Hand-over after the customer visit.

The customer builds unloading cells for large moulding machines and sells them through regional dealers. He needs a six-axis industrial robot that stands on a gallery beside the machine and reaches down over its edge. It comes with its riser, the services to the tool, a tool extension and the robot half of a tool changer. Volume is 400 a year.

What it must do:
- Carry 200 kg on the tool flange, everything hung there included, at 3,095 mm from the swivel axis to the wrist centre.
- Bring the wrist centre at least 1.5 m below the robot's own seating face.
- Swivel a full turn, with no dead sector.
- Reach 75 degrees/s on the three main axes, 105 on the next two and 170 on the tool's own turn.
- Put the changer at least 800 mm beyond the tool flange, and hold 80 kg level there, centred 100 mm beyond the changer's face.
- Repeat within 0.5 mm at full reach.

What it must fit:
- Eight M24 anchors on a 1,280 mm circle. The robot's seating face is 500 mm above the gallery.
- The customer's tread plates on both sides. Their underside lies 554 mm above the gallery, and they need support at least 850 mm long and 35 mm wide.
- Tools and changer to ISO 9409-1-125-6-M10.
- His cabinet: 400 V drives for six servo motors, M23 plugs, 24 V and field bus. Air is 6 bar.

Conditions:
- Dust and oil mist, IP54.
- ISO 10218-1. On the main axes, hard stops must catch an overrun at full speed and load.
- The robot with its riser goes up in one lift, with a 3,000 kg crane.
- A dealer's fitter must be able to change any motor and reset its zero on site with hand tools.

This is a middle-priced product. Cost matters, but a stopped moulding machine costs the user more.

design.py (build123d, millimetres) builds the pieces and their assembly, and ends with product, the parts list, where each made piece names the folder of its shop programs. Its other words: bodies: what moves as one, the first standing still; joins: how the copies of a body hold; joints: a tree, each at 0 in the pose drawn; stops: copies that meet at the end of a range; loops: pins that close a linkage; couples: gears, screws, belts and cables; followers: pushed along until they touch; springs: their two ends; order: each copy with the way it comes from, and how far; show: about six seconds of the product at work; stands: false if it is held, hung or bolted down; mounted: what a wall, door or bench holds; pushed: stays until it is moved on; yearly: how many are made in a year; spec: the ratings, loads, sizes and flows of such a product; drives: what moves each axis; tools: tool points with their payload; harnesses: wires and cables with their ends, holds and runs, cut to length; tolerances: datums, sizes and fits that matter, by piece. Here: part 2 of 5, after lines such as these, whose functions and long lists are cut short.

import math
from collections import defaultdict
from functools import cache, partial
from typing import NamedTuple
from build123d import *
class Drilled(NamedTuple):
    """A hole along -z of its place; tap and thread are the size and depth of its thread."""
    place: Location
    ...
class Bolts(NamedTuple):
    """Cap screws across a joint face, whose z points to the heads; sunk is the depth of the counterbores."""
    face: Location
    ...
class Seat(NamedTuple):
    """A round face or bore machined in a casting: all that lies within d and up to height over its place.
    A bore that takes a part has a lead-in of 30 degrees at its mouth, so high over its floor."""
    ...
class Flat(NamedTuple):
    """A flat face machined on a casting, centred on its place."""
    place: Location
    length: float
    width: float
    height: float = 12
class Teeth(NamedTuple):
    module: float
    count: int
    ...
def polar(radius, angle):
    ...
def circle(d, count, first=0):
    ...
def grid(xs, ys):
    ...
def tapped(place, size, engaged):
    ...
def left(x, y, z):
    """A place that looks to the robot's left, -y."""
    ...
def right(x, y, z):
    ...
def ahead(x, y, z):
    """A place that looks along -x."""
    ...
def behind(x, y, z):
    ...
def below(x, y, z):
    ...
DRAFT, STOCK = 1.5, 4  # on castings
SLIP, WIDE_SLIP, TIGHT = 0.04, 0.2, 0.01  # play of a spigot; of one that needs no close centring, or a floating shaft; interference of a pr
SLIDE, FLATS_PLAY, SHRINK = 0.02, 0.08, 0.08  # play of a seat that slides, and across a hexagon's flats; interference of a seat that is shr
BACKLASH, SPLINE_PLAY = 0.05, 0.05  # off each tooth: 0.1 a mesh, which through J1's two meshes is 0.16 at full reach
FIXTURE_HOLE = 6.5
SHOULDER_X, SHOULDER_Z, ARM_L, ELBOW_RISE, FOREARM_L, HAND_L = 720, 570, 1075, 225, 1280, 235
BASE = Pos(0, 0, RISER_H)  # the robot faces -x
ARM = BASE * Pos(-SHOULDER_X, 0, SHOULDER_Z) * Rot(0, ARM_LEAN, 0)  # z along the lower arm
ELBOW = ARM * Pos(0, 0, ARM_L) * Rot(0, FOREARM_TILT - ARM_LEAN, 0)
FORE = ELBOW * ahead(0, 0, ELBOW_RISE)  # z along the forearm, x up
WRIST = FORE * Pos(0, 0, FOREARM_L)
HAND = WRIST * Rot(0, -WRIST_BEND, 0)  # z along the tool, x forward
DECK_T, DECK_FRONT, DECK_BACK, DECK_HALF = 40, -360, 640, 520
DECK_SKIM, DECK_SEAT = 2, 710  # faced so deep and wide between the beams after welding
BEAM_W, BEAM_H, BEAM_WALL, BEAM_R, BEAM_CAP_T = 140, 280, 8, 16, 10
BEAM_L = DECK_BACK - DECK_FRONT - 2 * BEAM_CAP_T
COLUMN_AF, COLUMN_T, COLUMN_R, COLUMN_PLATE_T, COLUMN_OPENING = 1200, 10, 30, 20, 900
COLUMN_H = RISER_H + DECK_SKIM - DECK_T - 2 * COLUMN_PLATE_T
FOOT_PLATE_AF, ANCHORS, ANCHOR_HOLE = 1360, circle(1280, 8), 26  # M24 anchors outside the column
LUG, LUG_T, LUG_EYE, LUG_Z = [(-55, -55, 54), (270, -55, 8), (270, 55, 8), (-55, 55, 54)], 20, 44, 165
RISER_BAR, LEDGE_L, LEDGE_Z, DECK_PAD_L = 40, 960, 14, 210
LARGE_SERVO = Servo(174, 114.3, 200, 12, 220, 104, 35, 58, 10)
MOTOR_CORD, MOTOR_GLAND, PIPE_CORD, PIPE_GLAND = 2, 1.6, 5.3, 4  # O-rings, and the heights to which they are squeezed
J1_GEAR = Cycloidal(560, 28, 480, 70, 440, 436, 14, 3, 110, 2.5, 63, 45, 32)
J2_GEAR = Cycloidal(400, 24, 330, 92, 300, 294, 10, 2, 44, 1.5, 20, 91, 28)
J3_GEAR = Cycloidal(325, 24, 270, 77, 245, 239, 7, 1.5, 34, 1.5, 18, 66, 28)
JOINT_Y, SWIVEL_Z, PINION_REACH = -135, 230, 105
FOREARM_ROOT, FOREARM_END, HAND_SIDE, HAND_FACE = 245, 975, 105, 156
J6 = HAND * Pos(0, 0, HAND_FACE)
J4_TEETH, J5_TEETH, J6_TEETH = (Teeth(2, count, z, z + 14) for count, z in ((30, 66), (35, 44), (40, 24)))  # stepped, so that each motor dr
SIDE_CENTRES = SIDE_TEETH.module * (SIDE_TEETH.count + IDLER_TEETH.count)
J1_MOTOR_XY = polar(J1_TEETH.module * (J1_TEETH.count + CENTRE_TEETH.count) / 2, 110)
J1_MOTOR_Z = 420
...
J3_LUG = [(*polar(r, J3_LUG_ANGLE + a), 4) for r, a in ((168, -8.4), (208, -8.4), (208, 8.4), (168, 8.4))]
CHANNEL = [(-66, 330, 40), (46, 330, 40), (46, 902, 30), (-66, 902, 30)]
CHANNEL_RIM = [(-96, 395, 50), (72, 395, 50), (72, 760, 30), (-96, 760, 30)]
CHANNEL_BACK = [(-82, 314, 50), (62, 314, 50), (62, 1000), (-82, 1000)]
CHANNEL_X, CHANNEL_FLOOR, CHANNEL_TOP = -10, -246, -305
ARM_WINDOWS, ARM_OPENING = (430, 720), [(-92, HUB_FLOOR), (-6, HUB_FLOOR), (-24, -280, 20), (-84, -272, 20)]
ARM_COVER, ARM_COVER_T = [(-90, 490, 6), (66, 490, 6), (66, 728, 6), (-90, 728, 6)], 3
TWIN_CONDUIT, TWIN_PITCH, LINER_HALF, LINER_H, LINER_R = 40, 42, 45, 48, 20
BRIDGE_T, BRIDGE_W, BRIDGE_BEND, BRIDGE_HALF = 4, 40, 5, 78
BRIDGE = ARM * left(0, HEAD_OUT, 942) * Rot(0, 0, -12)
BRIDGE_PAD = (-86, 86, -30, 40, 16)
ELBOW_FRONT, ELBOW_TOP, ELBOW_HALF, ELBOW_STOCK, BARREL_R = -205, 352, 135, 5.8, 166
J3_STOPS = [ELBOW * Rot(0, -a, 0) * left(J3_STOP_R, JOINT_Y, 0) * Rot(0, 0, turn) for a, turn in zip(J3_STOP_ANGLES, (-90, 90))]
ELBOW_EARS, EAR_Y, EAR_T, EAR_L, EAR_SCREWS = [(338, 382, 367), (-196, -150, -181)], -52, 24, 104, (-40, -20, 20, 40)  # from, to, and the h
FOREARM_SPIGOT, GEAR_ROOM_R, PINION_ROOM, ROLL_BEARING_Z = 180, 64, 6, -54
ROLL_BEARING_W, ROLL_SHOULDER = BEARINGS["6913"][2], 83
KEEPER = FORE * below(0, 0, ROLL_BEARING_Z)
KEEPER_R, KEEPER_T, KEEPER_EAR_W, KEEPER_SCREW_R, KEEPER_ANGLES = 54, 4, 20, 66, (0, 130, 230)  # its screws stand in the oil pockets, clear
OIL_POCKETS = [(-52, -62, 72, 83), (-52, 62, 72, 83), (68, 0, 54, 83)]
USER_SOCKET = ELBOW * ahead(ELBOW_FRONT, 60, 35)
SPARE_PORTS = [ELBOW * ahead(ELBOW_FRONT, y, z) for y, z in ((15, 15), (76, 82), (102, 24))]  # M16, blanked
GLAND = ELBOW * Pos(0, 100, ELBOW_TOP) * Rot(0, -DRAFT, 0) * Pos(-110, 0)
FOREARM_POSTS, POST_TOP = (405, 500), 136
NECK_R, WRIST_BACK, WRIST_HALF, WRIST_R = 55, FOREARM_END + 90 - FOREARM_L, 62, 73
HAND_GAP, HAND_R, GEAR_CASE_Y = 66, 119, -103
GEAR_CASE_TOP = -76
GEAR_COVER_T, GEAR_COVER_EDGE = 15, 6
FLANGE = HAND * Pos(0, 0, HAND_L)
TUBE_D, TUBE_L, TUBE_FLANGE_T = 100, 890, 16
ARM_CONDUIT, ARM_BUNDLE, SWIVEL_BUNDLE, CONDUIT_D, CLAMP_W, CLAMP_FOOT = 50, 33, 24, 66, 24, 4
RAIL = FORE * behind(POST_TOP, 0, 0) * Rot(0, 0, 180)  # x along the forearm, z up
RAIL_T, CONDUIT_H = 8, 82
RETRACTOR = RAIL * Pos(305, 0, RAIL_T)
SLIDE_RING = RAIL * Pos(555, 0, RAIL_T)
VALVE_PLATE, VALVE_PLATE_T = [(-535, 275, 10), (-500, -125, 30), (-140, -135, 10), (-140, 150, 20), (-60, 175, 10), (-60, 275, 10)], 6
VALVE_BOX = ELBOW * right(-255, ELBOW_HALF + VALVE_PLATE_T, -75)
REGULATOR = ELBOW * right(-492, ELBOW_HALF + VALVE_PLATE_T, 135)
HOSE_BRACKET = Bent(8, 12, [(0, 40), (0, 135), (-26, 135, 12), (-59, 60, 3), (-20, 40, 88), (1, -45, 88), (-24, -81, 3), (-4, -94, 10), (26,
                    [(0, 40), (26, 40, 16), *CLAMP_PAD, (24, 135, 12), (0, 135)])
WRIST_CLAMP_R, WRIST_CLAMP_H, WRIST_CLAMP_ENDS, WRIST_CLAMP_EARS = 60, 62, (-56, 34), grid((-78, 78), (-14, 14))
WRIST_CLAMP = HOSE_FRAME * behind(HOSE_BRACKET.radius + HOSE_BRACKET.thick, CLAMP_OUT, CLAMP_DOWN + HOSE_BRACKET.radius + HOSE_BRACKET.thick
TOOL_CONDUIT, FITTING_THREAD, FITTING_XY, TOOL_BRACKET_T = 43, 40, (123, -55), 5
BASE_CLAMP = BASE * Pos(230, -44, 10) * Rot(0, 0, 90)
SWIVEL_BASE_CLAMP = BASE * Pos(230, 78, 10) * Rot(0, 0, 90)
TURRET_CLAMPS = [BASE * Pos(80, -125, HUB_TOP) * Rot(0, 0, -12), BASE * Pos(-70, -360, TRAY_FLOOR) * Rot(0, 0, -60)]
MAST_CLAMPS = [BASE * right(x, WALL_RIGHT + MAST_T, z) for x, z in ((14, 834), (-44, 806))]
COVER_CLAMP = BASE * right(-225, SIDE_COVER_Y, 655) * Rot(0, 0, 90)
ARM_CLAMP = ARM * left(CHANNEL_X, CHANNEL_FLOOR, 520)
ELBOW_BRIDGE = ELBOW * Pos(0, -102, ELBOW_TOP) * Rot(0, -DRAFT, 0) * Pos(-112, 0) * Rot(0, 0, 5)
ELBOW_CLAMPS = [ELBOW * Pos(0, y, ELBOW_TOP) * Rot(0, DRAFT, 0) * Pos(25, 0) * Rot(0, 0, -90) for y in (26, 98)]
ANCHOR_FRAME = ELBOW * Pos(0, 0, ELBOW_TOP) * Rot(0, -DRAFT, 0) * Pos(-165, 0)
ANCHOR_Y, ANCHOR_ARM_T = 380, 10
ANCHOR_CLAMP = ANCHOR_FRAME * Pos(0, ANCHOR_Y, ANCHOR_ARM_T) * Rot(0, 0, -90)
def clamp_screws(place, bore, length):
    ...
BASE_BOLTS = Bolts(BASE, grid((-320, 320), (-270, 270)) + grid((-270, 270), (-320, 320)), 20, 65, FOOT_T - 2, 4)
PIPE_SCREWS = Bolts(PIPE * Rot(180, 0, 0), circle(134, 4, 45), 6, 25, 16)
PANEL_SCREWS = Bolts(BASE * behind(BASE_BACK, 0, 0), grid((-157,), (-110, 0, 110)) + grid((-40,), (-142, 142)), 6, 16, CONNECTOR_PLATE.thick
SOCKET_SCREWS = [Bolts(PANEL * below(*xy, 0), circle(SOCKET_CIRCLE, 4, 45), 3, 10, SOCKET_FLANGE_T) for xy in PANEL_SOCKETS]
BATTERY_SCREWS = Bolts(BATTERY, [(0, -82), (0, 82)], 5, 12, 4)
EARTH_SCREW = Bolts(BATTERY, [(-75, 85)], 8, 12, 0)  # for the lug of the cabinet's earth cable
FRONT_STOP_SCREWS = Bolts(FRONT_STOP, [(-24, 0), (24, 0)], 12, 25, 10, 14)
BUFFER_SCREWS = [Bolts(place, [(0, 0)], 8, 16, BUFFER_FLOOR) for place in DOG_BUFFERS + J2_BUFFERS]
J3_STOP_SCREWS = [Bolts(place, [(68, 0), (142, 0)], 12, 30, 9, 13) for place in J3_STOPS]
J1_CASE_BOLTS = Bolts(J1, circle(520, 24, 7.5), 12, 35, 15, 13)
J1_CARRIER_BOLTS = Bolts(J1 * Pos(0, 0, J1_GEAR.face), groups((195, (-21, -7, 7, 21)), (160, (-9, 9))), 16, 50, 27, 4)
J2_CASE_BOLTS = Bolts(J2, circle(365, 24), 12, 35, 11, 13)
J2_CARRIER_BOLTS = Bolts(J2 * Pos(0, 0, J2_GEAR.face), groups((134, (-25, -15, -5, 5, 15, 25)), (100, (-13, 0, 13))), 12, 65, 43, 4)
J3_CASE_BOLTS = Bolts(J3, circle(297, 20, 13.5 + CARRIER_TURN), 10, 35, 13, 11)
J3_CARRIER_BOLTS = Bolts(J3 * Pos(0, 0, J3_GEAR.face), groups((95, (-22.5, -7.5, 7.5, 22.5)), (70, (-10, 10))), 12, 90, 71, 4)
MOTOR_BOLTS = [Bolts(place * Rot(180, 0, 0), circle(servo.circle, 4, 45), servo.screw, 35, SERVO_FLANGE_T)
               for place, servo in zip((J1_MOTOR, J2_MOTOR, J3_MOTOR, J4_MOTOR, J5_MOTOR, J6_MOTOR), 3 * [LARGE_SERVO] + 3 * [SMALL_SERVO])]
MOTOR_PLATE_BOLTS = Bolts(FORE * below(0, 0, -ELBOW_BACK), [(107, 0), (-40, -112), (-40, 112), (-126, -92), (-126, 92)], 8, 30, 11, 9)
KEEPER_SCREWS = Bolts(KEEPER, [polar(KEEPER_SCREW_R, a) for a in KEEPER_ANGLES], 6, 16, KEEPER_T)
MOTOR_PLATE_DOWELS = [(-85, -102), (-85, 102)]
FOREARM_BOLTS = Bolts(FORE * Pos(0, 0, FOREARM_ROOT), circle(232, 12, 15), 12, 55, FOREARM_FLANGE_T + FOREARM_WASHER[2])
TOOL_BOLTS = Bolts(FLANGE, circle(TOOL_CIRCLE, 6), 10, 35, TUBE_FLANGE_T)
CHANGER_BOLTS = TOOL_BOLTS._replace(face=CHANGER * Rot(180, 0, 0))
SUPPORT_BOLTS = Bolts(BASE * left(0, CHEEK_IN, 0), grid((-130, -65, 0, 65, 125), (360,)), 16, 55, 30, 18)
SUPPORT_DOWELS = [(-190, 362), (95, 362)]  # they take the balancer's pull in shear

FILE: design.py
SIDE_COVER_SCREWS = Bolts(BASE * left(0, SIDE_COVER_Y, 0), [(-220, 368), (61, 447), (61, 560)], 6, 16, SIDE_COVER_T)
SPARE_SCREWS = Bolts(SIDE_COVER_SCREWS.face * Pos(0, 0, SIDE_COVER_T), [(-255, 568), (-213, 522), (-296, 440), (-132, 456)], 6, 10, 0)  # for the clips of a user's cable
MAST_SCREWS = Bolts(BASE * right(0, WALL_RIGHT, 0), grid((-70, 22), (-565, -635)), 8, 25, MAST_T)
TRUNNION_SCREWS = [Bolts(place, circle(84, 4, 45), 8, 25, 12) for place in TRUNNION_AT]
FRONT_PLATE_BOLTS = Bolts(BALANCER * Pos(0, 0, CASE_FRONT), circle(412, 4, 36) + circle(412, 4, 54), 12, 45, FRONT_PLATE_T - 3)
REAR_COVER_SCREWS = Bolts(BALANCER * below(0, 0, CASE_BACK), circle(134, 4, 45), 6, 12, REAR_COVER_T)
PIN_SCREWS = Bolts(PIN * Pos(0, 0, 80), circle(32, 3, 60), 8, 40, 23, 9)
ARM_COVER_SCREWS = Bolts(ARM * left(0, CHANNEL_TOP, 0), grid((-79, 57), (505, 713)), 6, 12, ARM_COVER_T)
BRIDGE_SCREWS = [Bolts(place, grid((-69, 69), (0,)), 6, 16, BRIDGE_T) for place in (BRIDGE, ELBOW_BRIDGE)]
GUARD_SCREWS = Bolts(ELBOW * ahead(ELBOW_FRONT, 0, 0), [(326, -114), (298, -124)], 8, 16, 4)
USER_SOCKET_SCREWS = Bolts(USER_SOCKET, circle(SOCKET_CIRCLE, 4, 45), 3, 10, SOCKET_FLANGE_T)
RAIL_SCREWS = Bolts(RAIL, [(x, 0) for x in FOREARM_POSTS], 10, 25, RAIL_T)
RETRACTOR_SCREWS = Bolts(RETRACTOR, grid((-60, 60), (-62, 62)), 6, 12, 5)
SLIDE_RING_SCREWS = Bolts(SLIDE_RING, [(-28, 0), (28, 0)], 6, 12, 5)
VALVE_PLATE_SCREWS = Bolts(ELBOW * right(0, ELBOW_HALF, 0), [(-165, -255), (-85, -255), (-165, -20)], 10, 25, VALVE_PLATE_T)
VALVE_BOX_SCREWS = Bolts(VALVE_BOX * Rot(180, 0, 0), grid((-85, 30), (-40, 40)), 6, 16, VALVE_PLATE_T)
REGULATOR_SCREWS = Bolts(REGULATOR * Rot(180, 0, 0), grid((0,), (-18, 18)), 6, 16, VALVE_PLATE_T)
HOSE_BRACKET_SCREWS = Bolts(J6, grid((-70, 70), (-85,)), 8, 25, HOSE_BRACKET.thick)
TOOL_BRACKET_SCREWS = Bolts(CHANGER_BOLTS.face, TOOL_BOLTS.spots[:2], 10, 40, TUBE_FLANGE_T + TOOL_BRACKET_T)
PANEL_CLAMP_SCREWS = [clamp_screws(BASE_CLAMP, ARM_BUNDLE, 10), clamp_screws(SWIVEL_BASE_CLAMP, SWIVEL_BUNDLE, 10)]
MAST_CLAMP_SCREWS = [clamp_screws(place, bore, 12) for place, bore in zip(MAST_CLAMPS, (ARM_BUNDLE, SWIVEL_BUNDLE))]
TURRET_CLAMP_SCREWS = [clamp_screws(place, ARM_BUNDLE, 12) for place in TURRET_CLAMPS]
COVER_CLAMP_SCREWS = clamp_screws(COVER_CLAMP, ARM_CONDUIT, 10)
ARM_CLAMP_SCREWS = clamp_screws(ARM_CLAMP, ARM_CONDUIT, 12)
ELBOW_CLAMP_SCREWS = [clamp_screws(place, SWIVEL_BUNDLE, 16) for place in ELBOW_CLAMPS]
ANCHOR_ARM_SCREWS = Bolts(ANCHOR_FRAME, [(0, 74), (0, 118)], 10, 25, ANCHOR_ARM_T)
ANCHOR_CLAMP_SCREWS = clamp_screws(ANCHOR_CLAMP, CONDUIT_D, 12)
WRIST_CLAMP_SCREWS = Bolts(WRIST_CLAMP, WRIST_CLAMP_EARS, 8, 25, 16)

# Each gear room has a grease inlet and a plugged outlet
TURRET_NIPPLES = [(BASE * Pos(150, 70, HUB_TOP), 30)]
TURRET_PLUGS = [(BASE * Rot(0, 0, 5 + 360 * 11.5 / HUB_RIBS) * behind(273, 0, 280), 32), (BASE * right(-SHOULDER_X, J2_MOTOR_Y, SHOULDER_Z - 125), 32)]
ARM_NIPPLES = [(ARM * left(0, HUB_BOSS_TOP + 14, 0), 68), (ARM * left(0, HEAD_OUT + 14, ARM_L), 98)]
ELBOW_NIPPLES = [(ELBOW * Pos(0, 0, ELBOW_TOP) * Rot(0, DRAFT, 0) * Pos(82, 0), 38)]
ELBOW_PLUGS = [(ELBOW * right(0, J3_MOTOR_Y, -98), 26), (ELBOW * right(88, ELBOW_HALF, 164), 44)]
WRIST_PLUGS = [(WRIST * Rot(0, a, 0) * Pos(0, 0, WRIST_R + 1), 28) for a in (0, 90)]  # both flush, as the hand passes over them; a nipple goes in for filling
HAND_PLUGS = [(HAND * right(0, HAND_SIDE, SIDE_CENTRES), 76)]  # for building only: a key reaches the mitre gears' screws through this hole and the wrist's first
MITRE_ROOM_PLUGS = [(HAND * look(x, 14, HAND_FACE - 10), 20) for look, x in ((behind, 98), (ahead, -98))]  # inlet and outlet for J6's mitre pair; flush, as they pass the wrist's neck
CASE_NIPPLES = [(HAND * below(0, GEAR_CASE_Y + 11, GEAR_CASE_TOP + 0.6), 46)]
COVER_PLUGS = [(HAND * left(0, GEAR_CASE_Y - GEAR_COVER_T, 92), 23)]
PIN_NIPPLES = [(PIN * Pos(0, 0, 112), 32)]
TRUNNION_NIPPLES = [(place * Pos(0, 0, 12), 78) for place in TRUNNION_AT]

# Each axis is mastered in the pose as drawn: a pin gauge then enters a reamed hole in both of its links.
ZERO_XY, ZERO_RAY = polar(322, ZERO_BLOCK_ANGLE), ELBOW * Rot(0, -15, 0)
ZERO_HOLES = {"base": [(BASE * Pos(*ZERO_XY, BASE_PAD_H), 10)],
              "turret": [(BASE * Pos(*ZERO_XY, ZERO_BLOCK_Z + ZERO_BLOCK_H), ZERO_BLOCK_H + 2), (BASE * ahead(-SHOULDER_X - DRUM_R - 1, -65, SHOULDER_Z), 12)],
              "arm": [(BASE * ahead(-SHOULDER_X - HUB_R, -180, SHOULDER_Z), 12), (ZERO_RAY * behind(HEAD_R, -180, 0), 12)],
              "elbow": [(ZERO_RAY * behind(BARREL_R, -85, 0), 12)],
              "forearm": [(FORE * behind(116, 0, FOREARM_END - 15), 12)],
              "wrist": [(WRIST * behind(91, 0, WRIST_BACK + 10), 12), (WRIST * behind(WRIST_R + 1, 25, 0), 12)],
              "hand": [(WRIST * behind(HAND_R + 1, 85, 0), 12), (HAND * ahead(-98, 0, HAND_FACE - 8), 12)],
              "flange": [(FLANGE * ahead(-80, 0, -11), 8)]}


# ---------------------------------------------------------------- sketches and features
TOP, SIDE, SECTION = Plane.XY, Plane.XZ, Plane.YZ
CUT, KEEP = Mode.SUBTRACT, Mode.INTERSECT


def side(y):
    """A sketch plane for (x, z) at y; it looks to the left."""
    return SIDE.offset(-y)


def outline(points, plane=TOP):
    """A sketch through corners (x, y) or (x, y, radius)."""
    corners = []
    for before, here, after in zip(points[-1:] + points, points, points[1:] + points[:1]):
        p = Vector(*here[:2])
        if len(here) == 2:
            corners.append([p])
            continue
        u, v = (Vector(*before[:2]) - p).normalized(), (Vector(*after[:2]) - p).normalized()
        half = math.acos(u.dot(v)) / 2
        leg = here[2] / math.tan(half)
        corners.append([p + u * leg, p + (u + v).normalized() * (here[2] / math.sin(half) - here[2]), p + v * leg])
    edges = []
    for corner, after in zip(corners, corners[1:] + corners[:1]):
        if len(corner) == 3:
            edges.append(Edge.make_three_point_arc(*corner))
        if (after[0] - corner[-1]).length > 1e-6:
            edges.append(Edge.make_line(corner[-1], after[0]))
    face = Face(Wire(edges))
    return plane * (face if face.normal_at().Z > 0 else -face)


def disc(d, x=0, y=0, plane=TOP):
    return plane * Pos(x, y) * Face(Wire.make_circle(d / 2))


def oblong(x0, x1, y0, y1, r=0):
    return [(x, y, r) if r else (x, y) for x, y in ((x0, y0), (x1, y0), (x1, y1), (x0, y1))]


def square(size, r=0):
    return oblong(-size / 2, size / 2, -size / 2, size / 2, r)


def polygon(across_flats, sides):
    return circle(across_flats / math.cos(math.pi / sides), sides, 180 / sides)


def rod(d, z0, z1, place=Location()):
    return place * Solid.make_cylinder(d / 2, z1 - z0, TOP.offset(z0))


def spun(points, place=Location()):
    """A body of revolution about the z of a place, through (radius, z)."""
    return place * Solid.revolve(outline(points, SIDE), 360, Axis.Z)


def drafted(sketch, up, down=0, edge=0, taper=DRAFT):
    """A cast lump: the sketch lies on its parting, it tapers both ways, and its far edges are rounded."""
    axis = Axis(sketch.center(), sketch.normal_at())
    with BuildPart() as lump:
        for amount in (up, -down):
            if amount:
                extrude(sketch if amount > 0 else -sketch, abs(amount), taper=taper)
        if edge:
            ends = lump.faces().sort_by(axis)
            fillet([e for face, amount in ((ends[-1], up), (ends[0], down)) if amount for e in face.edges()], edge)
    return lump.part


def pocket(floor, depth, taper=POCKET_TAPER, edge=8):
    """The room of a cast pocket, which widens over its floor."""
    with BuildPart() as room:
        extrude(floor, depth)
        draft(room.faces().filter_by(Plane(floor), reverse=True), Plane(floor), -taper)
        fillet(room.faces().sort_by(Axis(floor.center(), floor.normal_at()))[0].edges(), edge)
    return room.part


def stepped(start, steps, edge, out):
    """The line (radius, z) of the outside (out = 1) or bore (out = -1) of a turned piece."""
    points = []
    for k, (d, end) in enumerate(steps):
        for z, along, other in ((steps[k - 1][1] if k else start, 1, k - 1), (end, -1, k + 1)):
            rise = out * (d - steps[other][0]) / 2 if 0 <= other < len(steps) else 2 * edge
            c, long = (min(edge, rise / 2),) * 2 if rise >= 0.8 else (rise, 0.8)  # a low step is all lead-in
            points += [(d / 2 - out * c, z), (d / 2, z + along * long)][::along] if d and c > 0 else [(d / 2, z)]
    return points


def section(t):
    """The half section of a turned piece."""
    points = stepped(t.start, t.outside, t.edge, 1) + stepped(t.start, t.inside or [(0, t.outside[-1][1])], t.edge, -1)[::-1]
    return outline(points, SIDE)


def half_tooth(teeth, r, play=0):
    """Half the angle that an involute tooth of 20 degrees takes at a radius."""
    m, pressure = teeth.module, math.radians(20)
    pitch = m * teeth.count / 2
    a = math.acos(min(1, pitch * math.cos(pressure) / r))
    return math.degrees((math.pi * m / 2 - BACKLASH + play) / (2 * pitch) + math.tan(pressure) - pressure - math.tan(a) + a)


def gear_outline(teeth, beyond=0):
    """The first tooth lies on +x; the flanks may run on beyond the tips."""
    m = teeth.module
    pitch = m * teeth.count / 2
    base, root, tip = pitch * math.cos(math.radians(20)), pitch - 1.25 * m, pitch + m + beyond
    half = partial(half_tooth, teeth)
    low, step, edges = max(base, root), 360 / teeth.count, []
    radii = [low + (tip - low) * f for f in (0, 0.1, 0.3, 0.62, 1)]
    for k in range(teeth.count):
        a = k * step
        for s in (-1, 1):
            edges.append(Edge.make_spline([Vector(polar(r, a + s * half(r))) for r in radii]))
            if low > root:
                edges.append(Edge.make_line(polar(root, a + s * half(low)), polar(low, a + s * half(low))))
        edges.append(Edge.make_three_point_arc(*(polar(tip, a + s * half(tip)) for s in (-1, 0, 1))))
        edges.append(Edge.make_line(polar(root, a + half(low)), polar(root, a + step - half(low))))
    face = Face(Wire(edges))
    return TOP.offset(teeth.start) * (face if face.normal_at().Z > 0 else -face)


def hob(teeth):
    """Cuts the gaps between the teeth."""
    extrude(disc(teeth.tip + 4, plane=TOP.offset(teeth.start)) - gear_outline(teeth, 0.2), teeth.end - teeth.start, mode=CUT)


def groove(t):
    """Cuts the reliefs and grooves of a turned piece."""
    rim = max(d for d, _ in t.outside)
    for ring in [(0, d / 2, *z) for d, *z in t.reliefs] + [(d / 2, rim, *z) for d, *z in t.grooves]:
        revolve(outline(oblong(*ring), SIDE), Axis.Z, mode=CUT)


def socket_outline(spline):
    m, pitch = spline.module, spline.module * spline.count / 2
    flank = [(r, half_tooth(spline, r, SPLINE_PLAY)) for r in (pitch - 1.1 * m, pitch, pitch + 1.2 * m)]
    return [polar(r, 360 * k / spline.count + s * a) for k in range(spline.count) for s in (-1, 1) for r, a in flank[::-s]]


def broach(cut):
    """Cuts a keyway, or the socket of a spline."""
    points = socket_outline(cut) if isinstance(cut, Teeth) else oblong(0, cut.reach, -cut.width / 2, cut.width / 2)
    extrude(outline(points, TOP.offset(cut.start)), cut.end - cut.start, mode=CUT)


def mill_flats(hexagon):
    plane = TOP.offset(hexagon.start)
    extrude(disc(1.3 * hexagon.across, plane=plane) - outline(polygon(hexagon.across, 6), plane), hexagon.end - hexagon.start, mode=CUT)


def drill(holes):
    """Cuts holes: threads at their major diameter, blind ends with the drill's point."""
    tools = []
    for h in holes:
        r, point = h.d / 2, 0 if h.flat or h.ream else 0.3 * h.d
        mouth = [(h.tap / 2, 0), (h.tap / 2, -h.thread), (r, -h.thread)] if h.tap else [(r, 0)]
        tools.append(spun([(0, 0), *mouth, (r, -h.depth), (0, -h.depth - point)], h.place))
    add(tools, mode=CUT)


def machine(cuts):
    """Cuts the seats and flats of a casting."""
    for c in cuts:
        sketch = disc(c.d, plane=Plane(c.place)) if isinstance(c, Seat) else outline(oblong(-c.length / 2, c.length / 2, -c.width / 2, c.width / 2), Plane(c.place))
        extrude(sketch, c.height, mode=CUT)
        if isinstance(c, Seat) and c.mouth:
            (wide, _), (d, deep) = c.lead_in
            add(spun([(0, deep), (d / 2, deep), (wide / 2, 0), (0, 0)], c.place * Pos(0, 0, c.mouth)), mode=CUT)


def turned_piece(shape, holes=(), rims=(), socket=None, hexagon=None):
    """A turned piece, with its hobbed rims, its keyway or spline socket, its flats and its holes."""
    with BuildPart() as piece:
        revolve(section(shape), Axis.Z)
        groove(shape)
        for teeth in rims:
            hob(teeth)
        if socket:
            broach(socket)
        if hexagon:
            mill_flats(hexagon)
        if holes:
            drill(holes)
    return piece.part


def fold(sheet):
    """Adds the base, bend and flange of a bent sheet."""
    t, r, (y0, y1) = sheet.thick, sheet.radius, sorted((sheet.flange[0][1], sheet.flange[-1][1]))
    extrude(outline(sheet.base), t)
    revolve(outline(oblong(y0, y1, 0, t), SECTION), Axis((0, 0, r + t), (0, -1, 0)), 90)
    extrude(outline([(y, r + t + h, *rest) for h, y, *rest in sheet.flange], SECTION.offset(r)), t)


def grease_holes(nipples, frame, thread=15):
    return [Drilled(frame.inverse() * place, 8.5, depth, 10, thread) for place, depth in nipples]


def motor_seat(servo, face, depth):
    """The recess for the O-ring round a motor's pilot, and the pilot's bore; the face looks to the motor."""
    return [Seat(face * Pos(0, 0, -MOTOR_GLAND), servo.pilot + 2.8 * MOTOR_CORD, MOTOR_GLAND + 0.5), Seat(face * Pos(0, 0, -depth), servo.pilot + SLIP, depth - 1, depth - MOTOR_GLAND)]


def zero_holes(link, frame):
    return [Drilled(frame.inverse() * place, 6, depth, ream=True) for place, depth in ZERO_HOLES[link]]


def dowel_holes(face, spots, d, depth):
    return [Drilled(face * Pos(*xy), d, depth, ream=True) for xy in spots]


def all_tapped(joints, frame):
    return [h for bolts in joints for h in bolts.tapped(frame)]


# ---------------------------------------------------------------- riser
DECK = BASE * Pos(0, 0, DECK_SKIM - DECK_T)
DECK_OUTLINE = oblong(DECK_FRONT, DECK_BACK, -DECK_HALF, DECK_HALF, 4)
DECK_FACE = Flat(Pos((DECK_FRONT + DECK_BACK) / 2, 0, DECK_T - DECK_SKIM), DECK_BACK - DECK_FRONT + 40, DECK_SEAT, DECK_SKIM)
DECK_HOLES = BASE_BOLTS.tapped_through(DECK, DECK_T) + dowel_holes(Pos(0, 0, DECK_T - DECK_SKIM), BASE_DOWELS, 20, DECK_T)
DECK_FIXTURE_HOLES = [Drilled(Pos(x, y, DECK_T), FIXTURE_HOLE, DECK_T + 1) for x, y in grid((-200, 140, 480), (-368, 368))]
COLUMN_PLATE = [(*p, COLUMN_R + COLUMN_T + 10) for p in polygon(COLUMN_AF + 20, 8)]
FOOT_PLATE = [(*p, 60) for p in polygon(FOOT_PLATE_AF, 8)]
BEAM_CAP = oblong(-BEAM_H / 2, BEAM_H / 2, -BEAM_W / 2, BEAM_W / 2, 6)


@cache
def make_deck():
    with BuildPart() as deck:
        extrude(outline(DECK_OUTLINE), DECK_T)
        machine([DECK_FACE])
        drill(DECK_HOLES + DECK_FIXTURE_HOLES)
    return deck.part


@cache
def make_column_plate():
    with BuildPart() as plate:
        extrude(outline(COLUMN_PLATE), COLUMN_PLATE_T)
        Hole(COLUMN_OPENING / 2)
    return plate.part


@cache
def make_foot_plate():
    with BuildPart() as plate:
        extrude(outline(FOOT_PLATE), COLUMN_PLATE_T)
        Hole(COLUMN_OPENING / 2)
        with Locations(*ANCHORS):
            Hole(ANCHOR_HOLE / 2)
    return plate.part


@cache
def make_column_panel():
    """A quarter of the eight-sided column."""
    def run(across, r):
        a, b = across / 2, across / 2 * math.tan(math.pi / 8)
        return [(a, 0.25), (a, b, r), (b, a, r), (0.25, a)]

    with BuildPart() as panel:
        extrude(outline(run(COLUMN_AF, COLUMN_R + COLUMN_T) + run(COLUMN_AF - 2 * COLUMN_T, COLUMN_R)[::-1]), COLUMN_H)
    return panel.part


BEAM_VENT = [Drilled(right(BEAM_L / 2, BEAM_W / 2, 0), 8, BEAM_WALL + 2)]  # between the lifting lugs


@cache
def make_beam():
    with BuildPart() as beam:
        with BuildSketch(SECTION):
            RectangleRounded(BEAM_W, BEAM_H, BEAM_R)
            RectangleRounded(BEAM_W - 2 * BEAM_WALL, BEAM_H - 2 * BEAM_WALL, BEAM_R - BEAM_WALL, mode=CUT)
        extrude(amount=BEAM_L)
        drill(BEAM_VENT)
    return beam.part


@cache
def make_beam_cap():
    with BuildPart() as cap:
        extrude(outline(BEAM_CAP), BEAM_CAP_T)
    return cap.part


@cache
def make_lifting_lug():
    with BuildPart() as lug:
        extrude(outline(LUG), LUG_T)
        Hole(LUG_EYE / 2)
    return lug.part


def riser_bar(length):
    with BuildPart() as bar:
        extrude(outline(square(RISER_BAR)), length)
    return bar.part


@cache
def make_beam_ledge():
    return riser_bar(LEDGE_L)


@cache
def make_deck_pad():
    return riser_bar(DECK_PAD_L)


# ---------------------------------------------------------------- base
BASE_CUTS = [Flat(below(50, 0, 0), 840, 720), Flat(below(135, -FOOT_HALF - 18, 5), 160, 36), Seat(Pos(0, 0, BASE_TOP), 570, 8), Seat(Pos(0, 0, CARRIER_Z), J1_GEAR.carrier + WIDE_SLIP, 5, 4),
             Seat(BASE.inverse() * PIPE, 160, 14, 13), Flat(behind(BASE_BACK, 0, 83), 176, 340), Flat(ahead(BASE_FRONT, 0, 76), 162, 330, 10)]
BASE_HOLES = (BASE_BOLTS.clear(BASE) + J1_CARRIER_BOLTS.clear(BASE) + PIPE_SCREWS.clear(BASE) + all_tapped([PANEL_SCREWS, FRONT_STOP_SCREWS, BATTERY_SCREWS, EARTH_SCREW, *BUFFER_SCREWS[:2]], BASE)
              + [Drilled(BASE.inverse() * BATTERY, BATTERY_HOLE, 27), Drilled(BASE.inverse() * DOG * Pos(0, 0, DOG_SPAN), DOG_PIVOT, 34, ream=True), Drilled(BASE.inverse() * DOG * Pos(0, 0, 1), 24, 41, ream=True)]
              + dowel_holes(Pos(0, 0, FOOT_T), BASE_DOWELS, 20, FOOT_T + 2) + zero_holes("base", BASE))


@cache
def base_core():
    with BuildPart() as core:
        revolve(outline(BASE_ROOM, SIDE), Axis.Z)
        extrude(outline(BASE_TUNNEL, SECTION.offset(100)), BASE_BACK - 60)
        add(drafted(outline(BASE_PAD_ROOM, TOP.offset(-20)), BASE_PAD_H, edge=10))
        horn_room = drafted(outline(oblong(*HORN_ROOM), TOP.offset(-20)), HORN_ROOM_H + 20, edge=6)
        add([DOG_SIDE * room for room in (horn_room, horn_room.mirror(SIDE))])
    return core.part


@cache
def base_skin():
    sole = TOP.offset(-STOCK)
    corners = [(Rot(0, 0, s * DOG_SWING) * Pos(along, s * (DOG_W / 2 + DOG_BUFFER_H))).position for s in (-1, 1) for along in (-12, 200)[::-s]]
    notch = outline([(p.X, p.Y) for p in corners], Plane(BASE.inverse() * DOG).offset(-6))
    with BuildPart() as skin:
        add(drafted(DOG_SIDE * outline(DOG_HORNS, sole), DOG_HORNS_H + STOCK, edge=6))
        extrude(notch, -100, mode=CUT)
        add(drafted(outline(BASE_BOX, sole), BASE_BOX_H + STOCK, edge=8))
        extrude(notch, 100, mode=CUT)
        add(drafted(DOG_SIDE * outline(DOG_PAD, sole), DOG_PAD_H + STOCK, edge=6))
        add(drafted(DOG_SIDE * outline(DOG_CHEEK, sole), DOG_PAD_H + STOCK, edge=4))
        add(drafted(outline(FOOT, sole), FOOT_T + STOCK, edge=5))
        revolve(outline(BASE_CONE, SIDE), Axis.Z)
        add(drafted(outline(BASE_PAD, sole), BASE_PAD_H + STOCK, edge=10))
    return skin.part


@cache
def make_base():
    with BuildPart() as base:
        add(base_skin())
        add(base_core(), mode=CUT)
        machine(BASE_CUTS)
        drill(BASE_HOLES)
    return base.part


PIPE_HOLES = PIPE_SCREWS.tapped_through(PIPE, CABLE_PIPE.outside[0][1])


@cache
def make_cable_pipe():
    with BuildPart() as pipe:
        revolve(section(CABLE_PIPE), Axis.Z)
        drill(PIPE_HOLES)
    return pipe.part


@cache
def make_pipe_liner():
    return turned_piece(PIPE_LINER)


DOG_OUTLINE = [(x, s * y, r) for s in (-1, 1) for x, y, r in ((-DOG_EYE_R, DOG_EYE_R, DOG_EYE_R - 1), (20, DOG_EYE_R, 30), (50, DOG_W / 2, 40), (DOG_L + DOG_W / 2, DOG_W / 2, DOG_W / 2 - 1))[::-s]]
DOG_HOLE = [Drilled(Pos(0, 0, DOG_T), DOG_PIVOT, DOG_T + 2, ream=True)]


@cache
def make_stop_dog():
    with BuildPart() as dog:
        extrude(outline(DOG_OUTLINE), DOG_T)
        drill(DOG_HOLE)
    return dog.part


@cache
def make_dog_pin():
    return turned_piece(DOG_PIN)


@cache
def make_dog_buffer():
    return turned_piece(DOG_BUFFER)

PANEL_CUTOUTS = [(*xy, PANEL_HOLE) for xy in PANEL_SOCKETS] + [(*AIR_INLET_AT, AIR_INLET_HOLE)]
PANEL_HOLES = PANEL_SCREWS.clear(PANEL) + all_tapped([*SOCKET_SCREWS, *PANEL_CLAMP_SCREWS], PANEL)


@cache
def make_connector_plate():
    with BuildPart() as plate:
        fold(CONNECTOR_PLATE)
        extrude([disc(d, x, y) for x, y, d in PANEL_CUTOUTS], CONNECTOR_PLATE.thick, mode=CUT)
        drill(PANEL_HOLES)
    return plate.part


# ---------------------------------------------------------------- turret
DRUM = right(-SHOULDER_X, 0, SHOULDER_Z)
HUB_CUTS = [Seat(below(0, 0, SWIVEL_Z), J1_GEAR.flange + 8, 8), Seat(below(0, 0, SWIVEL_Z + 26), J1_GEAR.body + WIDE_SLIP, 27, 26),
            Seat(below(0, 0, 365), 190, 4), Seat(below(0, 0, 383), 150 + SLIDE, 19, 18), Seat(below(0, 0, 395), 120, 13, 12), Seat(below(0, 0, 403), 104, 9),
            Seat(Pos(*J1_MOTOR_XY, J1_MOTOR_Z), 250, 8), *motor_seat(LARGE_SERVO, Pos(*J1_MOTOR_XY, J1_MOTOR_Z), 8), Flat(left(-85, CHEEK_IN, 405), 520, 220)]
# The pinion meshes with three cranks at once, so the reducer's seat and the motor's pilot are close fits, bored through in line
J2_SEAT = Seat(left(-SHOULDER_X, -90, SHOULDER_Z), J2_GEAR.body + SLIP, 46, 45)
J2_RECESS, J2_PILOT = motor_seat(LARGE_SERVO, right(-SHOULDER_X, J2_MOTOR_Y, SHOULDER_Z), 26)
DRUM_CUTS = [Seat(left(-SHOULDER_X, JOINT_Y, SHOULDER_Z), 2 * DRUM_R + 12, 8), J2_SEAT, Seat(right(-SHOULDER_X, J2_MOTOR_Y, SHOULDER_Z), 290, 8), J2_RECESS, J2_PILOT]
WALL_CUTS = [Seat(right(TRUNNION_X, WALL_BOSS, TRUNNION_Z), 136, 8), Seat(right(TRUNNION_X, SPINE_LEFT - 1, TRUNNION_Z), 58, 50, 49)]
TURRET_GATE = Flat(behind(305, 0, 238), 28, 110)
TURRET_HOLES = (all_tapped([J1_CASE_BOLTS, J2_CASE_BOLTS, MOTOR_BOLTS[0], *TURRET_CLAMP_SCREWS, *BUFFER_SCREWS[2:]], BASE) + MOTOR_BOLTS[1].tapped_through(BASE, 26)
                + [h._replace(depth=WALL_BOSS - SPINE_LEFT + 1) for h in TRUNNION_SCREWS[1].tapped(BASE)] + zero_holes("turret", BASE)
                + SUPPORT_BOLTS.tapped_through(BASE, 38) + dowel_holes(left(0, CHEEK_IN, 0), SUPPORT_DOWELS, 12, 17) + grease_holes(TURRET_NIPPLES + TURRET_PLUGS, BASE))
WALL_HOLES = [h._replace(depth=WALL_RIGHT - SPINE_LEFT + 1) for h in MAST_SCREWS.tapped(BASE)]
TURRET_FIXTURE_HOLES = [Drilled(below(*polar(295, 5 + 360 * (k + 0.5) / HUB_RIBS), SWIVEL_Z - STOCK), FIXTURE_HOLE, 34) for k in (*range(-4, 7), 9, 11)]


@cache
def hub_core():
    with BuildPart() as core:
        revolve(outline(HUB_ROOM, SIDE), Axis.Z)
        add(spun([(0, 315), (44, 315), (53, 345), (53, 450), (0, 450)], Pos(*J1_MOTOR_XY)))
    return core.part


@cache
def nose_core():
    with BuildPart() as core:
        add(drafted(outline(NOSE_ROOM, SIDE), 46, 52, 8))
        add(drafted(outline(NOSE_CHEEK_ROOM, SIDE), 108, edge=8))
        add(drafted(outline(NOSE_OPENING, TOP.offset(260)), 100))
        extrude([disc(d, x, z, SIDE) for x, z, d in NOSE_WINDOWS], -110)
        add(rod(2 * DRUM_R, -150, 150, DRUM), mode=CUT)
    return core.part


@cache
def turret_skin():
    with BuildPart() as tray:
        extrude(outline(TRAY_PLAN, TOP.offset(280)), 240)
        extrude(outline(TRAY_SIDE, side(-10)), 500, mode=KEEP)
    with BuildPart() as wall:
        add(drafted(outline(TRUNNION_WALL, side(WALL_RIGHT)), WALL_RIGHT - SPINE_LEFT, edge=6))
        extrude(outline(CABLE_ARCH, SIDE), 100, mode=CUT)
    with BuildPart() as skin:
        add(drafted(outline(NOSE, SIDE), -JOINT_Y - 3, DRUM_RIGHT - 2, 14))
        add(tray.part)
        extrude(outline(CRADLE, SECTION.offset(CRADLE_FRONT)), 400, mode=CUT)
        add(drafted(outline(TRAY_POCKET, TOP.offset(520)), 0, 520 - TRAY_FLOOR, 12), mode=CUT)
        add(drafted(disc(2 * DRUM_R + 4, -SHOULDER_X, SHOULDER_Z, SIDE), STOCK - JOINT_Y, DRUM_RIGHT, 14))
        revolve(outline(HUB, SIDE), Axis.Z)
        rib = drafted(outline(HUB_RIB, SIDE), HUB_RIB_T / 2, HUB_RIB_T / 2, 3)
        with PolarLocations(0, HUB_RIBS, 5):
            add(rib)
        add(drafted(Rot(0, 0, DOG_ANGLE + 180) * outline(STOP_LUG, TOP.offset(SWIVEL_Z - 2)), 100) & spun(STOP_LUG_SLOPE))
        add(drafted(Rot(0, 0, ZERO_BLOCK_ANGLE) * outline(ZERO_BLOCK, TOP.offset(ZERO_BLOCK_Z)), ZERO_BLOCK_H, edge=3))
        add(BASE.inverse() * J2_HORN_FRAME * drafted(outline(J2_HORN, SIDE), 124, 10, 5))
        add(wall.part)
        add(drafted(disc(122, TRUNNION_X, TRUNNION_Z, side(WALL_RIGHT - 5)), 0, WALL_BOSS - WALL_RIGHT + 5 + STOCK, 3))
        add(drafted(Pos(*J1_MOTOR_XY) * outline(square(184, 22), TOP.offset(335)), J1_MOTOR_Z + STOCK - 335, edge=3))
        add(rod(BUFFER_D + 12, -44, 0, BASE.inverse() * J2_BUFFERS[0]))
        add(rod(BUFFER_D + 8, 0, BUFFER_H, BASE.inverse() * J2_BUFFERS[0]), mode=CUT)
    return skin.part


@cache
def make_turret():
    with BuildPart() as turret:
        add(turret_skin())
        add([hub_core(), nose_core(), spun(DRUM_ROOM, DRUM)], mode=CUT)
        machine([*HUB_CUTS, *DRUM_CUTS, *WALL_CUTS, TURRET_GATE])
        drill(TURRET_HOLES + WALL_HOLES + TURRET_FIXTURE_HOLES)
    return turret.part


@cache
def make_stop_buffer():
    return turned_piece(STOP_BUFFER)


SUPPORT_FRAME = SUPPORT_BOLTS.face
SUPPORT_T = CHEEK_IN - CHEEK_OUT
SUPPORT_CUTS = [Flat(below(-36, 420, 0), 450, 260), Flat(below(-36, 660, 0), 450, 240), Seat(Pos(TRUNNION_X, TRUNNION_Z, -0.5), 58, SUPPORT_T + 1, SUPPORT_T + 0.5)]
SUPPORT_HOLES = (SUPPORT_BOLTS.clear(SUPPORT_FRAME) + SIDE_COVER_SCREWS.tapped(SUPPORT_FRAME) + [h._replace(depth=SUPPORT_T + 1) for h in TRUNNION_SCREWS[0].tapped(SUPPORT_FRAME)]
                 + dowel_holes(below(0, 0, 0), [(x, -y) for x, y in SUPPORT_DOWELS], 12, SUPPORT_T + 5))


@cache
def support_casting():
    with BuildPart() as casting:
        add(drafted(outline(SUPPORT, TOP.offset(-STOCK)), SUPPORT_T + STOCK, edge=6))
        add([drafted(disc(COVER_BOSS_D, *xy, TOP.offset(SUPPORT_T - 2)), CHEEK_OUT - SIDE_COVER_Y + 2, edge=2) for xy in SIDE_COVER_SCREWS.spots])
        add(drafted(disc(52, TRUNNION_X, TRUNNION_Z, TOP.offset(SUPPORT_T + 1)), 0, 60), mode=CUT)
    return casting.part


@cache
def make_side_support():
    with BuildPart() as support:
        add(support_casting())
        machine(SUPPORT_CUTS)
        drill(SUPPORT_HOLES)
    return support.part


SIDE_COVER_HOLES = all_tapped([COVER_CLAMP_SCREWS, SPARE_SCREWS], SIDE_COVER_SCREWS.face)
MAST_FRAME = BASE * left(0, WALL_RIGHT + MAST_T, 0)
MAST_HOLES = all_tapped(MAST_CLAMP_SCREWS, MAST_FRAME)


@cache
def make_side_cover():
    with BuildPart() as cover:
        extrude(outline(SIDE_COVER), SIDE_COVER_T)
        drill(SIDE_COVER_SCREWS.clear(SIDE_COVER_SCREWS.face) + SIDE_COVER_HOLES)
    return cover.part


@cache
def make_cable_mast():
    with BuildPart() as mast:
        extrude(outline(CABLE_MAST), MAST_T)
        drill(MAST_SCREWS.clear(MAST_FRAME) + MAST_HOLES)
    return mast.part


# ---------------------------------------------------------------- balancer
CASE_TURNED = [Seat(Pos(0, 0, CASE_FRONT), 480, 8), Seat(Pos(0, 0, CASE_FRONT - 8), CASE_MOUTH, 9, 8), Seat(below(0, 0, CASE_BACK), 200, 8)]
CASE_CUTS = [Seat(look(0, s * y, 0), *sizes) for look, s in ((left, -1), (right, 1)) for y, *sizes in ((CASE_BOSS, 124, 8), (CASE_BOSS - 26, 62, 27, 26))]
CASE_HOLES = all_tapped([FRONT_PLATE_BOLTS, REAR_COVER_SCREWS], BALANCER) + [Drilled(left(0, -14, 0) * Pos(*LIFTING_EYE), 20, 30)]


@cache
def case_core():
    with BuildPart() as core:
        revolve(outline(CASE_ROOM, SIDE), Axis.Z)
        add([rod(110, 174, 200, look(0, 0, 0)) for look in (left, right)], mode=CUT)
    return core.part


@cache
def case_skin():
    with BuildPart() as collar:
        extrude(outline(square(2 * CASE_R + 4, CASE_CORNER), TOP.offset(330)), CASE_FRONT + 7 - 330)
        add(spun([(0, 340), (196, 340), (236, 450), (236, 520), (0, 520)]), mode=KEEP)
    with BuildPart() as skin:
        revolve(outline(CASE_OUTSIDE, SIDE), Axis.Z)
        add(collar.part)
        add(drafted(outline(oblong(-CASE_R - 1.9, CASE_R + 1.9, CASE_BACK - STOCK, CASE_FRONT + 5.6), SIDE), 220, 220, taper=1), mode=KEEP)
        add(drafted(disc(122, plane=SIDE), CASE_BOSS + STOCK, CASE_BOSS + STOCK))
        add(drafted(outline(LIFTING_EAR, SIDE), 14, 14, 4))
    return skin.part


@cache
def make_balancer_case():
    with BuildPart() as case:
        add(case_skin())
        add(case_core(), mode=CUT)
        machine(CASE_TURNED + CASE_CUTS)
        drill(CASE_HOLES)
    return case.part


FRONT_PLATE_CUTS = [Seat(Pos(0, 0, -22), 96, 4), Seat(Pos(0, 0, -91), GUIDE_BORE, 70, 69)]
FRONT_PLATE_STEPS = [(INNER_SPIGOT, -6 - SPRING_STEP), (OUTER_SPIGOT, -6), (CASE_MOUTH - 2 * SLIP, 0)]  # each spigot, and the face round it
FRONT_PLATE_RIM = oblong(194, 240, FRONT_PLATE_BOLTS.grip, FRONT_PLATE_T + 1)
FRONT_PLATE_HOLES = FRONT_PLATE_BOLTS.clear(FRONT_PLATE_BOLTS.face)


@cache
def front_plate_casting():
    with BuildPart() as casting:
        add(drafted(outline(square(2 * CASE_R + 4, CASE_CORNER), TOP.offset(-STOCK)), FRONT_PLATE_T + STOCK, edge=8))
        revolve(outline(FRONT_BOSS, SIDE), Axis.Z)
        revolve(outline(FRONT_RECESS, SIDE), Axis.Z, mode=CUT)
    return casting.part


@cache
def make_front_plate():
    with BuildPart() as plate:
        add(front_plate_casting())
        for ring in [oblong(d / 2, 240, -50, z) for d, z in FRONT_PLATE_STEPS] + [FRONT_PLATE_RIM]:
            revolve(outline(ring, SIDE), Axis.Z, mode=CUT)
        machine(FRONT_PLATE_CUTS)
        drill(FRONT_PLATE_HOLES)
    return plate.part


ROD_END_CUTS = [Seat(right(0, EYE_HALF, 0), 150, 6), Seat(right(0, 19, 0), 74, 32), Seat(left(0, -EYE_HALF, 0), 150, 6), Seat(left(0, 20, 0), 80 - TIGHT, 71, 70),
                Seat(below(0, 0, -EYE_NECK), 90, 8)]
ROD_END_HOLES = [Drilled(below(0, 0, -EYE_NECK), ROD_THREAD - ROD_PITCH, 57, ROD_THREAD, 50, flat=True)]
ROD_LOCK = behind(ROD_THREAD / 2 + 16, 0, 24 - EYE_NECK)  # a set screw keeps the rod from unscrewing
ROD_LOCK_HOLE = [tapped(ROD_LOCK * Pos(0, 0, 4), 10, 20)]


@cache
def rod_end_skin():
    with BuildPart() as skin:
        add(drafted(disc(2 * EYE_R, plane=SIDE), EYE_HALF + 3, EYE_HALF + 3, 8))
        add(drafted(outline([(-34, -EYE_NECK - STOCK), (34, -EYE_NECK - STOCK), (42, -30), (-42, -30)], SIDE), 27, 27, 3))  # flat, to pass over the arm's hub
    return skin.part


@cache
def rod_end_core():
    return rod(67, -80, 80, left(0, 0, 0))


@cache
def make_rod_end():
    with BuildPart() as eye:
        add(rod_end_skin())
        add(rod_end_core(), mode=CUT)
        machine(ROD_END_CUTS)
        drill(ROD_END_HOLES + ROD_LOCK_HOLE)
    return eye.part


@cache
def make_balancer_rod():
    return turned_piece(BALANCER_ROD)


@cache
def make_rod_guide():
    return turned_piece(ROD_GUIDE)


@cache
def make_spring_seat():
    return turned_piece(SPRING_SEAT)


def coil_spring(length, outside, wire, _):
    with BuildPart() as spring:
        extrude(disc(outside), length)
        Hole(outside / 2 - wire)
    return spring.part


@cache
def make_outer_spring():
    return coil_spring(OUTER_SPRING_L, *OUTER_SPRING)


@cache
def make_inner_spring():
    return coil_spring(INNER_SPRING_L, *INNER_SPRING)


@cache
def make_rear_cover():
    with BuildPart() as cover:
        extrude(disc(REAR_COVER_D), REAR_COVER_T)
        drill(REAR_COVER_SCREWS.clear(REAR_COVER_SCREWS.face))
    return cover.part


TRUNNION_HOLES = TRUNNION_SCREWS[0].clear(TRUNNION_AT[0]) + grease_holes(TRUNNION_NIPPLES[:1], TRUNNION_AT[0]) + [Drilled(behind(25, 0, -63), 4, 24)]
ROD_PIN_HOLES = PIN_SCREWS.tapped(PIN) + [Drilled(Pos(0, 0, 80), 5, 31), Drilled(behind(25.2, 0, 52), 4, 25)]
PIN_CAP_HOLES = PIN_SCREWS.clear(PIN) + grease_holes(PIN_NIPPLES, PIN)


@cache
def make_trunnion():
    return turned_piece(TRUNNION, TRUNNION_HOLES)


@cache
def make_rod_pin():
    return turned_piece(ROD_PIN, ROD_PIN_HOLES)


@cache
def make_eye_sleeve():
    return turned_piece(EYE_SLEEVE)


@cache
def make_pin_cap():
    return turned_piece(PIN_CAP, PIN_CAP_HOLES)


@cache
def make_trunnion_bush():
    return turned_piece(TRUNNION_BUSH)


# ---------------------------------------------------------------- lower arm
J3_LUG_X, J3_LUG_Z = polar(J3_STOP_R, J3_LUG_ANGLE)
ARM_CUTS = [Seat(right(J3_LUG_X, J3_LUG_TOP, ARM_L + J3_LUG_Z), 90, 6), Seat(right(0, ARM_IN, 0), 2 * HUB_R + 10, 8), Seat(right(0, JOINT_Y - J2_GEAR.face, 0), J2_GEAR.carrier + WIDE_SLIP, 5, 4),
            Seat(right(0, ARM_IN, ARM_L), 2 * HEAD_R + 14, 8), Seat(right(0, JOINT_Y - J3_GEAR.face, ARM_L), J3_GEAR.carrier + WIDE_SLIP, 5, 4),
            Seat(left(PIN_X, LUG_Y, PIN_Z), 2 * EYE_R + 24, 45), Seat(left(PIN_X, LUG_Y + 59, PIN_Z), PIN_ROOT, 60, 59)]
ARM_GATE = Flat(below(0, -200, 3 - HUB_R), 90, 92)
ARM_DRAINS = [Drilled(left(x, CHANNEL_FLOOR, z + along), FIXTURE_HOLE, 22) for z in ARM_WINDOWS for x, along in grid((-48, -2), (-36, 38))]
ARM_HOLES = (J2_CARRIER_BOLTS.clear(ARM) + J3_CARRIER_BOLTS.clear(ARM) + all_tapped([ARM_COVER_SCREWS, BRIDGE_SCREWS[0], ARM_CLAMP_SCREWS], ARM)
             + [tapped(left(x, y - 3, z), 8, 15)._replace(depth=30) for x, y, z in SPARE_HOLES] + grease_holes(ARM_NIPPLES, ARM) + zero_holes("arm", ARM))


def arm_beam(rows, wall=0):
    """The beam between hub and head, or with a wall, the room in it."""
    lean, sketches = math.tan(math.radians(2 * DRAFT)), []
    for z, front, back, out, inner in rows:
        x0, x1, y0, y1, r = front + wall, back - wall, out + wall, inner - wall, ARM_EDGE - wall
        a, b = lean * (ARM_PARTING - y0), lean * (y1 - ARM_PARTING)
        sketches.append(outline([(x0, ARM_PARTING), (x0 + a, y0, r), (x1 - a, y0, r), (x1, ARM_PARTING), (x1 - b, y1, r), (x0 + b, y1, r)], TOP.offset(z)))
    with BuildPart() as beam:
        loft(sketches)
    return beam.part


@cache
def arm_prints():
    """The windows through which the arm's core is held."""
    windows = [drafted(outline(oblong(-65, 15, z - 65, z + 65, 39), side(ARM_PARTING - 5)), 0, 75) for z in ARM_WINDOWS]
    return [*windows, Solid.extrude(outline(ARM_OPENING, TOP.offset(125)), (0, 0, 110))]


@cache
def arm_core():
    with BuildPart() as core:
        add(arm_beam(ARM_ROWS[1:-1], ARM_WALL))
        extrude(outline(CHANNEL_BACK, side(CHANNEL_FLOOR + ARM_WALL + 2)), 90, mode=CUT)
        extrude([disc(2 * HUB_R - 4, plane=side(-150)), disc(2 * HEAD_R - 8, 0, ARM_L, side(-150))], 170, mode=CUT)
        extrude(disc(EYE_BACKING, PIN_X, PIN_Z, side(-150)), 170, mode=CUT)
        add(Pos(0, ARM_WALL + 4, 0) * rod_clearing(), mode=CUT)
        add(arm_prints())
    return core.part


def pocket_floor(radius, spoke, boss, corner):
    """The floor of a pocket along +x, between two of three spokes."""
    tip = spoke / math.sqrt(3)
    wedge = outline([(tip, 0), *[(tip + radius, s * radius * math.sqrt(3)) for s in (-1, 1)]])
    floor = ((disc(2 * radius) & wedge) - disc(boss)).face()
    return floor.fillet_2d(corner, floor.vertices())


def rod_clearing():
    return Rot(0, -CRANK_ANGLE, 0) * Solid.extrude(outline([(y, off, *r) for off, y, *r in ROD_CLEARING], SECTION.offset(-400)), (800, 0, 0))


@cache
def arm_hub():
    parting = side(ARM_PARTING)
    with BuildPart() as hub:
        add(drafted(disc(2 * HUB_R, plane=parting), 140, taper=HUB_TAPER))
        add(rod_clearing(), mode=CUT)
        fillet([e for e in hub.faces().filter_by(GeomType.CONE).edges() if e.bounding_box().max.Y < HUB_OUT + 1], HUB_EDGE)
        add(drafted(disc(2 * HUB_R, plane=parting), 0, ARM_IN + STOCK - ARM_PARTING))
    return hub.part


@cache
def head_room():
    floor = (disc(2 * HEAD_ROOM_R) - [Rot(0, 0, a) * outline(HEAD_POST) for a, _ in HEAD_POCKETS]).face()
    floor = floor.fillet_2d(12, [v for v in floor.vertices() if Vector(v).length > HEAD_ROOM_R - 1])
    return pocket(-(side(HEAD_ROOM_FLOOR) * Pos(0, ARM_L) * floor), 45, DRAFT)


@cache
def arm_skin():
    parting = side(ARM_PARTING)
    inward = ARM_IN + STOCK - ARM_PARTING
    with BuildPart() as skin:
        add(arm_beam(ARM_ROWS))
        add(Pos(0, 1, 0) * rod_clearing(), mode=CUT)
        add(arm_hub())
        add(drafted(disc(2 * HEAD_R, 0, ARM_L, parting), ARM_PARTING - HEAD_OUT, inward, HEAD_EDGE))
        add(drafted(Rot(0, -CRANK_ANGLE, 0) * outline([(110, -95), (CRANK_R + 60, -54, 52), (CRANK_R + 60, 54, 52), (110, 95)], parting), ARM_PARTING - LUG_Y + STOCK, inward - 6, 4))
        add(drafted(outline(ARM_STOP, parting), 36, 165, 3))
        add(drafted(outline(ARM_STOP_ROOT, parting), 40, 28, 3))
        add(drafted(Pos(0, 0, ARM_L) * outline(J3_LUG, parting), 0, J3_LUG_TOP + STOCK - ARM_PARTING, 2))
        add(drafted(outline(CHANNEL_RIM, side(-260)), -260 - CHANNEL_TOP, edge=3))
        add(drafted(outline(oblong(*BRIDGE_PAD), Plane(ARM.inverse() * BRIDGE).offset(HEAD_OUT - HEAD_FLOOR)), HEAD_FLOOR - HEAD_OUT, edge=3))
        for a, r in HUB_POCKETS:
            add(pocket(side(HUB_FLOOR) * Rot(0, 0, a) * pocket_floor(r, HUB_SPOKE, HUB_BOSS + 22, 26), 100), mode=CUT)
        for a, r in HEAD_POCKETS:
            add(pocket(side(HEAD_FLOOR) * Pos(0, ARM_L) * Rot(0, 0, a) * pocket_floor(r, HEAD_SPOKE, HEAD_BOSS + 12, 20), HEAD_FLOOR - HEAD_OUT + 5), mode=CUT)
        add([head_room(), drafted(outline(CHANNEL, side(-310)), 0, CHANNEL_FLOOR + 310, 8)], mode=CUT)
        add(drafted(disc(HUB_BOSS, plane=parting), ARM_PARTING - HUB_BOSS_TOP, edge=4))
        for z, top in ((0, HUB_BOSS_TOP), (ARM_L, HEAD_OUT)):
            add(drafted(disc(36, 0, z, side(top - 1)), 0, 15, 3), mode=CUT)
    return skin.part


@cache
def make_lower_arm():
    with BuildPart() as arm:
        add(arm_skin())
        add(arm_core(), mode=CUT)
        machine([*ARM_CUTS, ARM_GATE])
        drill(ARM_HOLES + ARM_DRAINS)
    return arm.part


@cache
def make_arm_cover():
    with BuildPart() as cover:
        extrude(outline(ARM_COVER), ARM_COVER_T)
        drill(ARM_COVER_SCREWS.clear(ARM_COVER_SCREWS.face))
    return cover.part


@cache
def make_cable_bridge():
    def run(t):
        half = [(BRIDGE_HALF, t), (LINER_HALF + t, t, BRIDGE_BEND + BRIDGE_T - t), (LINER_HALF + t, LINER_H + t, LINER_R + t)]
        return half + [(-x, *rest) for x, *rest in half[::-1]]

    with BuildPart() as bridge:
        extrude(outline(run(0) + run(BRIDGE_T)[::-1], SIDE), BRIDGE_W / 2, both=True)
        drill(BRIDGE_SCREWS[0].clear(BRIDGE))
    return bridge.part


# ---------------------------------------------------------------- elbow and forearm
ON_FOREARM_AXIS = ahead(0, 0, ELBOW_RISE)
# As on J2, the reducer's seat and the motor's pilot are bored through in line
J3_SEAT = Seat(left(0, -108, 0), J3_GEAR.body + SLIP, 28, 27)
J3_RECESS, J3_PILOT = motor_seat(LARGE_SERVO, right(0, J3_MOTOR_Y, 0), 21)
ELBOW_CUTS = [Flat(right(-22, ELBOW_HALF, 93), 400, 540), Seat(right(0, J3_MOTOR_Y, 0), 240, 6), J3_RECESS, J3_PILOT,
              Flat(left(-22, JOINT_Y, 93), 400, 540), J3_SEAT,
              Flat(behind(ELBOW_BACK + MOTOR_PLATE_T - 2, 0, 88), 30, 290, 13), Flat(behind(ELBOW_BACK, 0, 218.5), 282, 290, MOTOR_PLATE_T - 2),
              Seat(ELBOW.inverse() * KEEPER, 2 * KEEPER_R + 6, 4), *[Seat(place, 36, 8) for place in KEEPER_SCREWS.at(0, ELBOW)],
              Seat(ELBOW.inverse() * KEEPER * Pos(0, 0, -2 * ROLL_BEARING_W), 90 + SLIDE, 2 * ROLL_BEARING_W + 1, 2 * ROLL_BEARING_W),
              Seat(ELBOW.inverse() * KEEPER * Pos(0, 0, -2 * ROLL_BEARING_W - 5), ROLL_SHOULDER, 6),
              Seat(ON_FOREARM_AXIS * Pos(0, 0, FOREARM_ROOT), 290, 8), Seat(ON_FOREARM_AXIS * Pos(0, 0, FOREARM_ROOT - 7), FOREARM_SPIGOT, 8, 7)]

ELBOW_HOLES = (all_tapped([J3_CASE_BOLTS, MOTOR_PLATE_BOLTS, FOREARM_BOLTS, USER_SOCKET_SCREWS, VALVE_PLATE_SCREWS, ANCHOR_ARM_SCREWS, BRIDGE_SCREWS[1], *ELBOW_CLAMP_SCREWS, *J3_STOP_SCREWS, KEEPER_SCREWS], ELBOW)
               + [h for place in J3_STOPS for h in dowel_holes(ELBOW.inverse() * place, J3_STOP_DOWELS, J3_DOWEL_D, J3_DOWEL_SUNK + 0.5)]
               + [h._replace(depth=16.5) for h in GUARD_SCREWS.tapped(ELBOW)] + MOTOR_BOLTS[2].tapped_through(ELBOW, 30)
               + [Drilled(ELBOW.inverse() * GLAND, 14.5, 30, 16, 14), Drilled(ELBOW.inverse() * USER_SOCKET, USER_SOCKET_HOLE, 22), tapped(ahead(ELBOW_FRONT, -49, -22), 8, 8)]
               + [Drilled(ELBOW.inverse() * port, 14.5, 20, 16, 14) for port in SPARE_PORTS] + zero_holes("elbow", ELBOW)
               + [Drilled(ON_FOREARM_AXIS * below(*xy, -ELBOW_BACK), 8, 14, ream=True) for xy in MOTOR_PLATE_DOWELS] + grease_holes(ELBOW_NIPPLES + ELBOW_PLUGS, ELBOW))
ELBOW_FIXTURE_HOLES = [Drilled(left(x, EAR_Y, z), FIXTURE_HOLE, EAR_T + 1) for *_, z in ELBOW_EARS for x in EAR_SCREWS]
ELBOW_DATUM_HOLES = [Drilled(left(0, EAR_Y, z), 10, EAR_T + 5, ream=True) for *_, z in ELBOW_EARS]


@cache
def gear_room():
    mouth = Plane(ON_FOREARM_AXIS).offset(-ELBOW_BACK - 20)
    pinions = [(*xy, teeth.tip + 2 * PINION_ROOM, reach) for xy, teeth, reach in zip(WRIST_MOTOR_XY, (J4_TEETH, J5_TEETH, J6_TEETH), (92, 92, 62))]
    with BuildPart() as room:
        add(drafted(disc(2 * GEAR_ROOM_R, plane=mouth), ELBOW_BACK + 18 + ROLL_BEARING_Z))
        for x, y, d, reach in pinions + OIL_POCKETS:
            add(drafted(disc(d, x, y, mouth), reach, edge=8))
    return room.part
